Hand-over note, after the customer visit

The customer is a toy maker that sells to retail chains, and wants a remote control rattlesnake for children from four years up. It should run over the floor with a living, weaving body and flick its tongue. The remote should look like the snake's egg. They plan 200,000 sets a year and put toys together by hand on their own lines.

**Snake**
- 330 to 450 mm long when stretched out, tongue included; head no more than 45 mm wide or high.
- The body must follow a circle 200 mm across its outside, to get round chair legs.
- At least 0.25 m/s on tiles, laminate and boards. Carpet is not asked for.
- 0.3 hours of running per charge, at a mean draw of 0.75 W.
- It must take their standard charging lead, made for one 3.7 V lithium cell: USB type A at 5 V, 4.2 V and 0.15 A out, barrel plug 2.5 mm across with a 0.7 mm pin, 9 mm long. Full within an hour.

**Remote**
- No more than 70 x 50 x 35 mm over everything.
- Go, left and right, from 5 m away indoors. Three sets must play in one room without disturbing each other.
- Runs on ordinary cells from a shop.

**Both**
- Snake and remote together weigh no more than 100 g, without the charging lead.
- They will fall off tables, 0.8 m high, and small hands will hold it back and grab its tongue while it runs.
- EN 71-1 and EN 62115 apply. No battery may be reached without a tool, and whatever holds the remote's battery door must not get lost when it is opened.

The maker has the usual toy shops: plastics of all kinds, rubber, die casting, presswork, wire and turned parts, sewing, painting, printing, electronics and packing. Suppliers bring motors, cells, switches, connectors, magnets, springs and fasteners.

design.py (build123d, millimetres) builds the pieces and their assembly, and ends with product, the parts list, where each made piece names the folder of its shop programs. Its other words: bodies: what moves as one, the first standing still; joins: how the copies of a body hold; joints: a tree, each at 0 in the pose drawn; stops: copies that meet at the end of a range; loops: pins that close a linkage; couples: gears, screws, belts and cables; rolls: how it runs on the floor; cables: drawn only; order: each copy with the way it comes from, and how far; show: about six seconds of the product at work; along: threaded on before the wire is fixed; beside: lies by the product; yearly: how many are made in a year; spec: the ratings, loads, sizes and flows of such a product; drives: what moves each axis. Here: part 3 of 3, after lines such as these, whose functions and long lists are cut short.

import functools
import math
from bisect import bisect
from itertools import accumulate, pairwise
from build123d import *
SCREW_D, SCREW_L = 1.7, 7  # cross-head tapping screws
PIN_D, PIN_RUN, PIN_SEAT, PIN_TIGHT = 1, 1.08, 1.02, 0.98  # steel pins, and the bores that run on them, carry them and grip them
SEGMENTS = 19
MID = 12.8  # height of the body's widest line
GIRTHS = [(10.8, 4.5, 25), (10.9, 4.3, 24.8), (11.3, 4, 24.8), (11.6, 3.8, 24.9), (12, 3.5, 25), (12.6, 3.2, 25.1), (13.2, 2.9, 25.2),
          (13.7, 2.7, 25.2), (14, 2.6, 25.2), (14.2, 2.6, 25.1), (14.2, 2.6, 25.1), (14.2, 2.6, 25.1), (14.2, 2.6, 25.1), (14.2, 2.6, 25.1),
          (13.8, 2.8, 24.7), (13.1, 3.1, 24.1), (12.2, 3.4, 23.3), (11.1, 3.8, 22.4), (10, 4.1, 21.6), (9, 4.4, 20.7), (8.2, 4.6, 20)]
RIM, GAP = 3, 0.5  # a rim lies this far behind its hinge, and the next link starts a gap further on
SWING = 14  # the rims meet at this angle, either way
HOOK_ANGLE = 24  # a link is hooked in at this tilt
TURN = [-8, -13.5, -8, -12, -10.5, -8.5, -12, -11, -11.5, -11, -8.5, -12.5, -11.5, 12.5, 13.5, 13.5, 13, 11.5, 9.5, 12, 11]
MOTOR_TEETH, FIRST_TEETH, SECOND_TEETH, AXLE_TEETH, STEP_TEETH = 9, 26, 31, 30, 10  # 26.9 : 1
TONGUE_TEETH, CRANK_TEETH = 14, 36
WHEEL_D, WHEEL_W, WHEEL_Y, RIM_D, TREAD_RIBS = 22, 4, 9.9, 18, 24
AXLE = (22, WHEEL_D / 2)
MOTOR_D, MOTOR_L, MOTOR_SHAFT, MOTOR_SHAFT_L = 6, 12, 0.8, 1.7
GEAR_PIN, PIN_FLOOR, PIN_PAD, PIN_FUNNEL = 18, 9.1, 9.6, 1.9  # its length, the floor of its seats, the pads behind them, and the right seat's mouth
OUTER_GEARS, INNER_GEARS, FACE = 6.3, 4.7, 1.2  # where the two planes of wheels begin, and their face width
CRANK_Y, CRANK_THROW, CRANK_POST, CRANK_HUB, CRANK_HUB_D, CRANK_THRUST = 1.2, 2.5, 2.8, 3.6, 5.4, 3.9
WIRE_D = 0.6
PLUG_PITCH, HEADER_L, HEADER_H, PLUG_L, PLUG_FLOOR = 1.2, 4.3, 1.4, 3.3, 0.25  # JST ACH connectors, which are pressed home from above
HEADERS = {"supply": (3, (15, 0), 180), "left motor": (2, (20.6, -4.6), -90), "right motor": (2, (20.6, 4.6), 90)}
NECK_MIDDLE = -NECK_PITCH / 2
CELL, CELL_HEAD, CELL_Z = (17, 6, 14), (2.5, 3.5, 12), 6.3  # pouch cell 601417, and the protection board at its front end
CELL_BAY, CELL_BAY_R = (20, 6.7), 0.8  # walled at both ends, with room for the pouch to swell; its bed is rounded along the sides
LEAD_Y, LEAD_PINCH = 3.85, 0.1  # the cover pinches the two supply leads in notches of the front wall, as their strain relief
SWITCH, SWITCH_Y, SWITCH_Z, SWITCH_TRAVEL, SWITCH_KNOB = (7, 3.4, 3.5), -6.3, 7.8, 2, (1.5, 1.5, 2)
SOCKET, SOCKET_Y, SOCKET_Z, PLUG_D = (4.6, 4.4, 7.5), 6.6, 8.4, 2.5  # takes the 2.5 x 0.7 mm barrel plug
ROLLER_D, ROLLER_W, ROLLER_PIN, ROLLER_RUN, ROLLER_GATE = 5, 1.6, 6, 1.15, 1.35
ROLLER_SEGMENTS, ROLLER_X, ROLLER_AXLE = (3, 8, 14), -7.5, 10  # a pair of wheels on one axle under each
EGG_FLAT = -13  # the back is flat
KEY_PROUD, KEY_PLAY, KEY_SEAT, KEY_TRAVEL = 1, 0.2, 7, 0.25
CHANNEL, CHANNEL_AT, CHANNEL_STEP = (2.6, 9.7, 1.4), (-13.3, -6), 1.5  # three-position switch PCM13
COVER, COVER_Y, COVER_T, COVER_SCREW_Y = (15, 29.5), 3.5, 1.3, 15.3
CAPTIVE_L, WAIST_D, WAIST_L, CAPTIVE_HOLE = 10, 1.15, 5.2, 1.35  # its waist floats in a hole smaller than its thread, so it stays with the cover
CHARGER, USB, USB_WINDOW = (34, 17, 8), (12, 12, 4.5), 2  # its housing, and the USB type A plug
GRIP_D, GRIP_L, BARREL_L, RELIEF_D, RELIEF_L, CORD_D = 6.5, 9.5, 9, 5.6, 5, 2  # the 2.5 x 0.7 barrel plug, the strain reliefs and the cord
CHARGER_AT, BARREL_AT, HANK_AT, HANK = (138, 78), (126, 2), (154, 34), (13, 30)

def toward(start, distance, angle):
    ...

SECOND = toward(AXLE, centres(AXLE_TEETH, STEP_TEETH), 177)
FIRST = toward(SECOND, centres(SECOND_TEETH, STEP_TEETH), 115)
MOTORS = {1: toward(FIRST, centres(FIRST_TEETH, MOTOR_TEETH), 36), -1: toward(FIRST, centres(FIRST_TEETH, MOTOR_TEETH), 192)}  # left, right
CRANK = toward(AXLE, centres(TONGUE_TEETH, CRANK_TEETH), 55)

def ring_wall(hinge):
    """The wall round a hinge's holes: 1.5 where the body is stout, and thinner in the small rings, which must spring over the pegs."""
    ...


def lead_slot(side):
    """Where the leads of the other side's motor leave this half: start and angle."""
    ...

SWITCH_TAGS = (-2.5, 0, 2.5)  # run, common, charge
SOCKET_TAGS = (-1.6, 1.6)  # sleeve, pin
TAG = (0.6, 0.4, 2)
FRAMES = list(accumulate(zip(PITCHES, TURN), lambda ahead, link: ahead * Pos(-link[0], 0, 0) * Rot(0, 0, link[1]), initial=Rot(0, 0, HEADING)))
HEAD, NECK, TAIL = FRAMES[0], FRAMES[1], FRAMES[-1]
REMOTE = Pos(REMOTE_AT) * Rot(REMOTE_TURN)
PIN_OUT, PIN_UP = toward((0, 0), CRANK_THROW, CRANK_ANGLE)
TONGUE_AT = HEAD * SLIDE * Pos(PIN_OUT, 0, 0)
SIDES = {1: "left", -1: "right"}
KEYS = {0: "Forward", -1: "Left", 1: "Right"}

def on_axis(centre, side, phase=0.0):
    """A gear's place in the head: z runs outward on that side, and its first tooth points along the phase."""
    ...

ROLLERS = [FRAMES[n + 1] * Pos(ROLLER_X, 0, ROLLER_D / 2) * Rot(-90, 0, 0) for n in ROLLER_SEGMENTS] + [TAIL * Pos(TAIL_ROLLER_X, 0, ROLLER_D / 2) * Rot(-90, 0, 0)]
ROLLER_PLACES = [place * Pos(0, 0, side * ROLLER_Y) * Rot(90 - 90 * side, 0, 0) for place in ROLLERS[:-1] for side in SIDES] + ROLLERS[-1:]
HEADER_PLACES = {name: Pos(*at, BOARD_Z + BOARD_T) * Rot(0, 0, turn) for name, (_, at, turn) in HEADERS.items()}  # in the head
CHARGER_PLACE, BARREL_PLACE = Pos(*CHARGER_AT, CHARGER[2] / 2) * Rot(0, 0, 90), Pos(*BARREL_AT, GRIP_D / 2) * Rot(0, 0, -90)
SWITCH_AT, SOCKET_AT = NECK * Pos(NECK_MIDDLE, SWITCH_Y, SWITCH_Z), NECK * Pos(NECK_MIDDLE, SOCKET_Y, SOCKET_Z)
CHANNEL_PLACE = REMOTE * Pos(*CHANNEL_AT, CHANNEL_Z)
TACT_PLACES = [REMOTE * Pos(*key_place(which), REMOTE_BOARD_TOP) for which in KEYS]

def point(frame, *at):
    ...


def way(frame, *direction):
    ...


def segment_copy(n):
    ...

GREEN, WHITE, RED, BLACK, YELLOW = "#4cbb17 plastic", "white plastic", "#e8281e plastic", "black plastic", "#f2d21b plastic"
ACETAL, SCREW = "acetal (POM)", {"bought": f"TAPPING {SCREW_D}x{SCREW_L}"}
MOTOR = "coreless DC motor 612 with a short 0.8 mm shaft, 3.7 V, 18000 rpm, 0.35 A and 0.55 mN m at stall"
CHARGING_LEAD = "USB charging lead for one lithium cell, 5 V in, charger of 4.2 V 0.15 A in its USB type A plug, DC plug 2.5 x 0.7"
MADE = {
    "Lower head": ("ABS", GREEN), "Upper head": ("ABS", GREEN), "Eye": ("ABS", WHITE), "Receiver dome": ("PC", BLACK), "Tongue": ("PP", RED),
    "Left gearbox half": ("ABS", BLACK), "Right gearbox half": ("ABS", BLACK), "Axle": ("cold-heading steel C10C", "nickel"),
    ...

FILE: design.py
PIECES = {name: {"folder": name.lower().replace(" ", "_"), "material": material, "finish": finish} for name, (material, finish) in MADE.items()}
PIECES["Battery contact"]["flexible"] = True
PIECES |= {
    **{name: SCREW for name in ("Head screw", "Gearbox screw", "Neck screw", "Egg screw")},
    "Cover screw": {"bought": f"captive cross-head tapping screw {SCREW_D} x {CAPTIVE_L} with a waisted shank", "material": "steel", "finish": "zinc steel",
                    "grams": 0.16, "threads": [{"male": True, "d": SCREW_D, "pitch": -0.6, "from": [0, 0, -WAIST_L], "to": [0, 0, -CAPTIVE_L]}]},
    "Gear pin": {"bought": f"steel wire pin {PIN_D} x {GEAR_PIN}, ground, length to 0.1", "material": "steel", "finish": "steel", "grams": 0.1},
    "Wheel axle": {"bought": f"steel axle pin {PIN_D} x {ROLLER_AXLE}, knurled at one end", "material": "steel", "finish": "nickel", "grams": 0.06},
    "Wheel pin": {"bought": f"ISO2338 {PIN_D}x{ROLLER_PIN}"},
    "Motor can": {"bought": MOTOR, "material": "steel", "finish": "nickel", "grams": 1.3},
    "Motor rotor": {"bought": MOTOR, "material": "steel", "finish": "steel", "grams": 0.05},
    "Lithium cell": {"bought": "lithium polymer cell 601417, 3.7 V 75 mAh 15C, charged at 2C, 19.5 long with protection circuit and PTC thermistor",
                     "material": "aluminium", "finish": "aluminium", "grams": 2.4},
    "Cell pad": {"bought": "self-adhesive foam tape 4 mm", "material": "foam", "finish": "black rubber", "grams": 0.02},
    "Infrared receiver": {"bought": "infrared receiver 38 kHz, 3 mm round, 2.7 to 5.5 V 0.4 mA", "material": "epoxy", "finish": BLACK, "grams": 0.15},
    "Supply header": {"bought": "JST ACH header BM03B-ACHSS, 50 V 2 A", "material": "PA6", "finish": WHITE, "grams": 0.04},
    "Supply plug": {"bought": "JST ACH plug ACHR-03V-S, 50 V 2 A", "material": "PA6", "finish": WHITE, "grams": 0.03},
    "Motor header": {"bought": "JST ACH header BM02B-ACHSS, 50 V 2 A", "material": "PA6", "finish": WHITE, "grams": 0.03},
    "Motor plug": {"bought": "JST ACH plug ACHR-02V-S, 50 V 2 A", "material": "PA6", "finish": WHITE, "grams": 0.02},
    "Charger": {"bought": CHARGING_LEAD, "material": "ABS", "finish": YELLOW, "grams": 3},
    "USB plug": {"bought": CHARGING_LEAD, "material": "steel", "finish": "nickel", "grams": 0.9},
    "Charging plug": {"bought": CHARGING_LEAD, "material": "PVC", "finish": YELLOW, "grams": 0.6},
    "Plug barrel": {"bought": CHARGING_LEAD, "material": "brass", "finish": "nickel", "grams": 0.3},
    "Power switch": {"bought": "slide switch SPDT 6 V 1 A", "material": "steel", "finish": "nickel", "grams": 0.25},
    "Power slider": {"bought": "slide switch SPDT 6 V 1 A", "material": "PA6", "finish": BLACK, "grams": 0.03},
    "Charging socket": {"bought": "DC socket 2.5 x 0.7, 12 V 1 A", "material": "PA6", "finish": BLACK, "grams": 0.3},
    "Key switch": {"bought": "tactile switch PTS810, 1.6 N, 16 V 50 mA", "material": "steel", "finish": "nickel", "grams": 0.05},
    "Key plunger": {"bought": "tactile switch PTS810, 1.6 N, 16 V 50 mA", "material": "PA6", "finish": BLACK, "grams": 0.01},
    "Channel switch": {"bought": "slide switch SP3T PCM13, 6 V 0.3 A", "material": "steel", "finish": "nickel", "grams": 0.1},
    "Channel slider": {"bought": "slide switch SP3T PCM13, 6 V 0.3 A", "material": "PA6", "finish": BLACK, "grams": 0.01},
    "Signal lamp": {"bought": "red 3 mm lamp (LED), 2 V 20 mA", "material": "epoxy", "finish": "#7a0c10 plastic", "grams": 0.13},
    "Infrared emitter": {"bought": "infrared 5 mm emitter (LED), 940 nm, 1.4 V 100 mA", "material": "epoxy", "finish": "clear", "grams": 0.3},
    "Button cell": {"bought": "LR44 alkaline button cell 1.5 V", "material": "steel", "finish": "nickel", "grams": 1.95},
}

LINKS = ["head", "neck", *(f"segment {n}" for n in range(1, SEGMENTS + 1)), "tail"]
HINGES = ["head hinge", "neck hinge", *(f"hinge {n}" for n in range(1, SEGMENTS)), "tail hinge"]
RIMS = ["Upper head-1", "Neck shell-1", *map(segment_copy, range(1, SEGMENTS + 1))]
ROLLER_LINKS = [f"segment {n}" for n in ROLLER_SEGMENTS] + ["tail"]
NUMBER = {1: 1, -1: 2}  # left copies come first
copies = lambda name, count: [f"{name}-{k + 1}" for k in range(count)]
ACROSS = way(HEAD, 0, 1, 0)
UPRIGHT, DOWNWARD = [0, 0, 1], [0, 0, -1]
FACE_SIDE, BACK_SIDE = way(REMOTE, 0, 0, 1), way(REMOTE, 0, 0, -1)

BODIES = {
    "head": ["Lower head-1", "Upper head-1"],
    "neck": ["Neck shell-1", "Neck cover-1", *copies("Neck screw", 4), "Lithium cell-1", "Cell pad-1", "Power switch-1", "Charging socket-1"],
    **{f"segment {n}": [segment_copy(n)] for n in range(1, SEGMENTS + 1)},
    "tail": ["Left tail half-1", "Right tail half-1"],
    "tongue": ["Tongue-1"], "crank": ["Crank gear-1"], "power slider": ["Power slider-1"], "channel lever": ["Channel slider-1", "Channel lever-1"],
}
JOINTS = [{"name": name, "type": "hinge", "on": LINKS[k], "moves": LINKS[k + 1], "at": point(FRAMES[k + 1], 0, 0, MID), "axis": UPRIGHT,
           "range": [-SWING - TURN[k], SWING - TURN[k]]} for k, name in enumerate(HINGES)]
COUPLES, DRIVES, JOINS = [], [], []


def add_hinge(name, on, place, axis):
    JOINTS.append({"name": name, "type": "hinge", "on": on, "moves": name, "at": list(place.position), "axis": axis})


def add_mesh(follows, drive, follower, driver, ratio):
    COUPLES.append({"follows": follows, "drive": drive, "ratio": -ratio, "between": [follower, driver]})


for side, hand in SIDES.items():
    k = NUMBER[side]
    train = {f"{hand} wheel": (AXLE, [f"Axle gear-{k}", f"Wheel-{k}", f"Tyre-{k}"]), f"{hand} second gear": (SECOND, [f"Second gear-{k}"]),
             f"{hand} first gear": (FIRST, [f"First gear-{k}"]), f"{hand} motor": (MOTORS[side], [f"Motor pinion-{k}", f"Motor rotor-{k}"])}
    for name, (centre, members) in train.items():
        BODIES[name] = members
        add_hinge(name, "head", on_axis(centre, side) * Pos(0, 0, OUTER_GEARS), ACROSS)
    for (slow, fast), ratio in zip(pairwise(train), (AXLE_TEETH / STEP_TEETH, SECOND_TEETH / STEP_TEETH, FIRST_TEETH / MOTOR_TEETH)):
        add_mesh(fast, slow, train[fast][1][0], train[slow][1][0], ratio)
    DRIVES.append({"joint": f"{hand} wheel", "by": [f"Motor can-{k}", f"Motor rotor-{k}"], "rated": 0.0025, "peak": 0.0105, "speed": 3200})
    JOINS += [[f"Motor pinion-{k}", f"Motor rotor-{k}", "press"], [f"Wheel-{k}", f"Axle gear-{k}", "press"], [f"Tyre-{k}", f"Wheel-{k}", "press"],
              [f"Motor can-{k}", "Left gearbox half-1", "press"], [f"Motor can-{k}", "Right gearbox half-1", "press"],
              [f"Eye-{k}", "Upper head-1", "glue"], [f"Battery contact-{k}", "Remote board-1", "solder"],
              [f"Motor header-{k}", "Head board-1", "solder"], [f"Motor plug-{k}", f"Motor header-{k}", "press"]]
BODIES["left wheel"] += ["Axle-1", "Tongue gear-1"]
add_hinge("crank", "head", on_axis(CRANK, 1) * Pos(0, 0, CRANK_Y + FACE), ACROSS)
add_mesh("crank", "left wheel", "Crank gear-1", "Tongue gear-1", TONGUE_TEETH / CRANK_TEETH)
ROLLER_SETS = [[f"Wheel axle-{k}", f"Support wheel-{2 * k - 1}", f"Support wheel-{2 * k}"] for k in range(1, len(ROLLERS))]
ROLLER_SETS.append(["Wheel pin-1", f"Support wheel-{len(ROLLER_PLACES)}"])
for k, (link, place, (axle, *rollers)) in enumerate(zip(ROLLER_LINKS, ROLLERS, ROLLER_SETS), 1):
    BODIES[f"support wheel {k}"] = [axle, *rollers]
    add_hinge(f"support wheel {k}", link, place, way(place, 0, 0, 1))
    JOINS += [[name, axle, "press"] for name in rollers]
for k, (key, place) in enumerate(zip(KEYS.values(), TACT_PLACES), 1):
    name = f"{key.lower()} key"
    BODIES[name] = [f"{key} key-1", f"Key plunger-{k}"]
    JOINTS.append({"name": name, "type": "slide", "on": "head", "moves": name, "at": list(place.position), "axis": BACK_SIDE, "range": [0, KEY_TRAVEL],
                   "holds_by": [f"Key switch-{k}", f"Key plunger-{k}"]})
    JOINS.append([f"Key switch-{k}", "Remote board-1", "solder"])

JOINTS += [
    {"name": "tongue", "type": "slide", "on": "head", "moves": "tongue", "at": list(TONGUE_AT.position), "axis": way(TONGUE_AT, 1, 0, 0),
     "range": [-CRANK_THROW - PIN_OUT, CRANK_THROW - PIN_OUT]},
    {"name": "power switch", "type": "slide", "on": "neck", "moves": "power slider", "at": list(SWITCH_AT.position), "axis": way(NECK, 1, 0, 0),
     "range": [0, SWITCH_TRAVEL],
     "holds_by": ["Power switch-1", "Power slider-1"]},
    {"name": "channel", "type": "slide", "on": "head", "moves": "channel lever", "at": list(CHANNEL_PLACE.position), "axis": way(REMOTE, 0, 1, 0),
     "range": [-CHANNEL_STEP, CHANNEL_STEP],
     "holds_by": ["Channel switch-1", "Channel slider-1"]},
]
JOINS += [["Axle-1", "Axle gear-1", "press"], ["Axle-1", "Tongue gear-1", "press"], ["Receiver dome-1", "Upper head-1", "glue"],
          ["Left tail half-1", "Right tail half-1", "glue"], ["Cell pad-1", "Lithium cell-1", "glue"], ["Channel lever-1", "Channel slider-1", "press"],
          ["Infrared receiver-1", "Head board-1", "solder"], ["Supply header-1", "Head board-1", "solder"], ["Supply plug-1", "Supply header-1", "press"],
          *([name, "Remote board-1", "solder"] for name in ("Channel switch-1", "Signal lamp-1", "Infrared emitter-1")),
          *([ahead, behind, "snap"] for ahead, behind in pairwise(["Neck cover-1", *RIMS[2:]])),
          [RIMS[-1], "Left tail half-1", "snap"], [RIMS[-1], "Right tail half-1", "snap"]]


def put(names, direction=None, travel=25):
    step = {"put": [names] if isinstance(names, str) else names}
    return step | {"from": direction, "travel": travel} if direction else step


def hook_in(name, hinge):
    """With its rear raised, a link is hooked in at the upper peg; it is swung down until the lower peg snaps."""
    frame, side = FRAMES[hinge + 1], 1 if hinge == 1 else -1  # the first segment brings the holes, the others bring the pegs
    pivot = point(frame, side * RIM, 0, GIRTHS[hinge][2] - 0.7 * ring_wall(hinge))
    return put(name) | {"turn": {"at": pivot, "axis": way(frame, 0, 1, 0), "angle": HOOK_ANGLE}, "path": [way(frame, 0, 0, 1.5 * side), way(frame, -10, 0, 0)]}


def group(name, *steps):
    return {"group": name, "steps": list(steps)}


LEFT, RIGHT = ACROSS, way(HEAD, 0, -1, 0)
ORDER = [
    group("left motor", put(["Motor can-1", "Motor rotor-1"]), put("Motor pinion-1", LEFT, 5)),
    group("right motor", put(["Motor can-2", "Motor rotor-2"]), put("Motor pinion-2", RIGHT, 5)),
    group("axle", put("Axle-1"), put("Axle gear-1", LEFT, 8)),
    *(group(f"{hand} wheel", put(f"Wheel-{NUMBER[side]}"), put(f"Tyre-{NUMBER[side]}", way(HEAD, 0, side, 0), 6)) for side, hand in SIDES.items()),
    group("head board", put("Head board-1"), put(["Supply header-1", *copies("Motor header", 2)], UPRIGHT, 5), put("Infrared receiver-1", UPRIGHT, 8)),
    group("drive", put("Left gearbox half-1"), put(copies("Gear pin", 2), RIGHT), put("@axle", RIGHT),
          put("First gear-1", RIGHT), put("Second gear-1", RIGHT), put("Gear spacer-1", RIGHT), put("Tongue gear-1", RIGHT), put("@left motor", RIGHT),
          put("Crank gear-1", RIGHT), put("Tongue-1", RIGHT),
          put("@right motor", RIGHT), put("Second gear-2", RIGHT), put("First gear-2", RIGHT), put("Axle gear-2", RIGHT),
          put("Right gearbox half-1", RIGHT), put(copies("Gearbox screw", 2), RIGHT), put("@left wheel", LEFT, 8), put("@right wheel", RIGHT, 8),
          put("@head board", UPRIGHT, 8), put(copies("Motor plug", 2), UPRIGHT, 4)),
    group("cell", put("Lithium cell-1"), put("Cell pad-1", UPRIGHT, 5)),
    group("neck", put("Neck cover-1"), put(["Power switch-1", "Power slider-1"], UPRIGHT), put("Charging socket-1", UPRIGHT), put("@cell", UPRIGHT),
          put("Neck shell-1", UPRIGHT), put(copies("Neck screw", 4), DOWNWARD)),
    group("crown", put("Upper head-1"), put("Eye-1", LEFT, 8), put("Eye-2", RIGHT, 8), put("Receiver dome-1", DOWNWARD, 25)),
    put("Lower head-1"), put("@drive", UPRIGHT, 35), put("@neck", UPRIGHT, 30), put("Supply plug-1", UPRIGHT, 4),
    put("@crown", UPRIGHT, 30), put(copies("Head screw", 4), DOWNWARD),
    *(hook_in(segment_copy(n), n) for n in range(1, SEGMENTS + 1)),
    *(step for place, (axle, *rollers) in zip(ROLLERS, ROLLER_SETS[:-1]) for step in (put(rollers, DOWNWARD, 8), put(axle, way(place, 0, 0, 1), 22))),
    group("tail wheel", put(ROLLER_SETS[-1][0]), put(ROLLER_SETS[-1][1], way(TAIL, 0, -1, 0), 6)),
    group("tail", put("Left tail half-1"), *(put(name, way(TAIL, 0, -1, 0), 12) for name in ("@tail wheel", "Right tail half-1"))),
    hook_in("@tail", SEGMENTS + 1),
    group("remote board", put("Remote board-1"), *(put([f"Key switch-{k}", f"Key plunger-{k}"], FACE_SIDE, 8) for k in (1, 2, 3)),
          put(["Channel switch-1", "Channel slider-1"], FACE_SIDE, 8), put("Channel lever-1", way(REMOTE, -1, 0, 0), 8),
          put("Signal lamp-1", FACE_SIDE, 8), put("Infrared emitter-1", BACK_SIDE, 8), put(copies("Battery contact", 2), BACK_SIDE, 8)),
    group("remote", put("Egg face-1"), put([f"{key} key-1" for key in KEYS.values()], BACK_SIDE), put("@remote board", BACK_SIDE), put("Egg back-1", BACK_SIDE),
          put(copies("Egg screw", 3), BACK_SIDE), *(put(cell, BACK_SIDE) for cell in copies("Button cell", 3)),
          put("Battery cover-1", BACK_SIDE, 10) | {"turn": {"at": point(REMOTE, 0, COVER_Y - COVER[1] / 2, EGG_FLAT + 0.3), "axis": way(REMOTE, -1, 0, 0),
                                                            "angle": 25}},
          put("Cover screw-1", BACK_SIDE)),
    put("@remote", UPRIGHT, 60), put(["Charger-1", "USB plug-1", "Charging plug-1", "Plug barrel-1"], UPRIGHT),
]
STOPS = [{"joint": name, "at": end * SWING - TURN[k], "between": [RIMS[k], RIMS[k + 1] if k < SEGMENTS + 1 else f"{SIDES[-end].title()} tail half-1"]}
         for k, name in enumerate(HINGES) for end in (1, -1)]


def lead(colour, *route):
    """A stranded wire; each stop on its route is a body, a point in that body's frame and a direction."""
    frames = {"head": HEAD, "neck": NECK}
    return {"d": WIRE_D, "finish": f"{colour} plastic", "through": [[body, point(frames[body], *at), way(frames[body], *heading)] for body, at, heading in route]}


def plug_pole(name, k, out=0.0):
    """The stop at which a wire enters the first (0) or last (1) pole of a plug, or one that lies `out` before it."""
    across = (k - 0.5) * (HEADERS[name][0] - 1) * PLUG_PITCH
    return "head", point(HEADER_PLACES[name], PLUG_L / 2 + out, across, (HEADER_H + PLUG_FLOOR) / 2), way(HEADER_PLACES[name], -1, 0, 0)


def supply_leads():
    up, down, ahead = (0, 0, 1), (0, 0, -1), (1, 0, 0)
    charge, common, run = ((NECK_MIDDLE + x, SWITCH_Y, SWITCH_Z + SWITCH[2] + TAG[2]) for x in SWITCH_TAGS[::-1])
    sleeve, pin = ((NECK_MIDDLE + x, SOCKET_Y - 0.8, SOCKET_Z + SOCKET[2] + TAG[2]) for x in SOCKET_TAGS)
    top, wall = CELL_Z + CELL[2], NECK_MIDDLE + CELL_BAY[0] / 2
    plus, minus = ((NECK_MIDDLE + CELL[0] / 2, side * 1.1, CELL_Z + (CELL[2] + CELL_HEAD[2]) / 2) for side in (-1, 1))

    def to_board(k, side):
        """Through the notch, in a slack bow over the head's hinge, and up behind the gearbox."""
        grip = [("neck", (x, side * LEAD_Y, MID + (WIRE_D - LEAD_PINCH) / 2), ahead) for x in (wall - 0.3, wall + 1.4)]
        return [*grip, ("neck", (0.6, side * 2, 15.6), (1, -0.4 * side, 1.2)), ("head", (4.5, side * 1.2, 20.6), (1, 0, 0.8)),
                ("head", (9.5, side * 1.2, 24.4), (1, 0, 0.8)), plug_pole("supply", k, 0.5), plug_pole("supply", k)]

    return [
        lead("red", ("neck", plus, (-0.4, -0.2, 1)), ("neck", (-9, -2.6, top + 1.2), (-1, -0.6, 0)), ("neck", (-12.4, -4.8, 18.6), (-0.6, -0.3, -1)),
             ("neck", common, down)),
        lead("orange", ("neck", charge, up), ("neck", (-11.4, -4.2, 19.4), (0, 0.5, 1)), ("neck", (-11.2, 0, top + 2), (0, 1, 0)),
             ("neck", (-12.1, 4.2, top + 0.1), (-0.4, 0.8, -0.8)), ("neck", pin, (-0.2, 0.3, -1))),
        lead("black", ("neck", minus, (-0.5, 0.1, 1)), ("neck", (-9, 2, top + 1), (-1, 0.2, 0)), ("neck", (-13.4, 3.4, top + 0.9), (-1, 0.4, -0.2)),
             ("neck", sleeve, (-0.3, 0.5, -1))),
        lead("red", ("neck", run, (-0.15, 1, 0.5)), ("neck", (-14.8, -LEAD_Y, 14.6), ahead), ("neck", (-9, -LEAD_Y, MID + 0.8), (1, 0, -0.3)), *to_board(1, -1)),
        lead("black", ("neck", sleeve, (0.5, -0.5, 1)), ("neck", (-13, LEAD_Y, 19.1), ahead), ("neck", (-8.6, LEAD_Y, 16), (0.5, 0, -1)), *to_board(0, 1)),
    ]


def motor_leads():
    """Both headers have the supply on pin 1. The motors face opposite ways, so the left plug has its red lead there, and the right plug its blue one."""
    leads = []
    for side, hand in SIDES.items():
        start, angle = lead_slot(-side)
        out = (math.cos(math.radians(angle)), 0, math.sin(math.radians(angle)))
        for k, colour in enumerate(("red", "blue")[::side]):
            across = toward(start, side * (0.8 * k - 0.4), angle - 90)
            stop = lambda along, y: (toward(across, along, angle)[0], -side * y, toward(across, along, angle)[1])
            if side > 0:
                route = [("head", stop(1.2, MOTOR_L / 2), (0, -1, 0.2)), ("head", (18.6 + k, -9.8, 23.9), (0.2, 0, 1))]
            else:
                route = [("head", stop(1.2, MOTOR_L / 2), (out[0], 0.4, out[2])), ("head", stop(3.6, 6.7), (-0.3, 0.1, 1)),
                         ("head", (9.5, 7.6 - 0.7 * k, 22.8), (1, 0.2, 0.25)), ("head", (17, 10.4 - 0.7 * k, 24.2), (1, 0.2, 0.3))]
            leads.append(lead(colour, *route, plug_pole(f"{hand} motor", k)))
    return leads


def charging_cord():
    """The two-core cord lies on the floor in a hank of two turns, and crosses it on the way to the barrel plug."""
    (x, y), (half, long), r = HANK_AT, HANK, CORD_D / 2
    stops = [(point(CHARGER_PLACE, -CHARGER[0] / 2 - RELIEF_L, 0, 0), [0, -1, 0])]
    for k in range(8):
        (across, along), heading = toward((0, 0), 1, 180 + 90 * k), toward((0, 0), 1, 270 + 90 * k)
        stops.append(([x + across * (half - 0.6 * k), y + along * (long - 1.2 * k), r], [*heading, 0]))
    stops += [([x - half, y + 0.4 * long, r + CORD_D + 0.4], [-1, -1, 0]), (point(BARREL_PLACE, -GRIP_L / 2 - RELIEF_L, 0, 0), [0, -1, 0])]
    return {"d": CORD_D, "finish": YELLOW, "through": [["head", at, heading] for at, heading in stops]}


CABLES = [*supply_leads(), *motor_leads(), charging_cord()]


def slither(step):
    """One moment of the run: a wave travels down the body while the wheels take turns to lead."""
    wave = {name: (SWING - 1) * math.sin(2 * math.pi * (k / 20 - step / 6) - 2.6) - TURN[k] for k, name in enumerate(HINGES)}
    ahead = 60 * math.sin(2 * math.pi * step / 6)
    rollers = {f"support wheel {k + 1}": 240 * step * WHEEL_D / ROLLER_D for k in range(len(ROLLERS))}
    return {"move": wave | rollers | {"left wheel": 240 * step + ahead, "right wheel": 240 * step - ahead}, "seconds": 0.5, "steady": True}


product = {
    "name": "Infrared rattlesnake with egg remote",
    "yearly": 200000,
    "pieces": PIECES,
    "bodies": BODIES,
    "joins": JOINS,
    "joints": JOINTS,
    "couples": COUPLES,
    "loops": [{"between": ["tongue", "crank"], "type": "slot", "at": point(TONGUE_AT, 0, 0, PIN_UP), "axis": ACROSS, "along": way(TONGUE_AT, 0, 0, 1)}],
    "drives": DRIVES,
    "stops": STOPS,
    "rolls": {"along": way(HEAD, 1, 0, 0), "wheels": [["left wheel", "Tyre-1"], ["right wheel", "Tyre-2"]], "driven_by": "left wheel"},
    # Rails: the cell gives 3.7 V at 0.2 A running and 0.7 A with both motors stalled, through the power switch and the supply plug to J1 of the head board.
    # Left motor: MOSFET Q1, shunt R6 and plug J2; right motor: Q2, R7 and J3; 0.35 A each at most. The receiver U2 stands on the board, inside the dome.
    # J2 and J3 have one pin-out, the supply on pin 1 and the switched return on pin 2, so that swapped plugs do no harm.
    # The controller reads both shunts, and stops a motor that takes over 0.2 A for a second until the next key is pressed.
    # With the switch off the cell lies on the socket instead: 4.2 V at 0.15 A from the charger in the USB lead. The switch cuts both drives.
    # Remote: three LR44 cells give 4.5 V at 50 mA in pulses, through the two contacts; it has no wires.
    "cables": CABLES,
    "beside": ["Egg face-1", "Egg back-1", "Charger-1", "USB plug-1", "Charging plug-1", "Plug barrel-1"],
    "spec": {"grams": 90, "volts": 3.7, "watts": 0.75, "run_hours": 0.3},
    "order": ORDER,
    "show": [{"move": {"forward key": KEY_TRAVEL}, "seconds": 0.2}, {"move": {"forward key": 0}, "seconds": 0.2}, *map(slither, range(1, 13))],
}
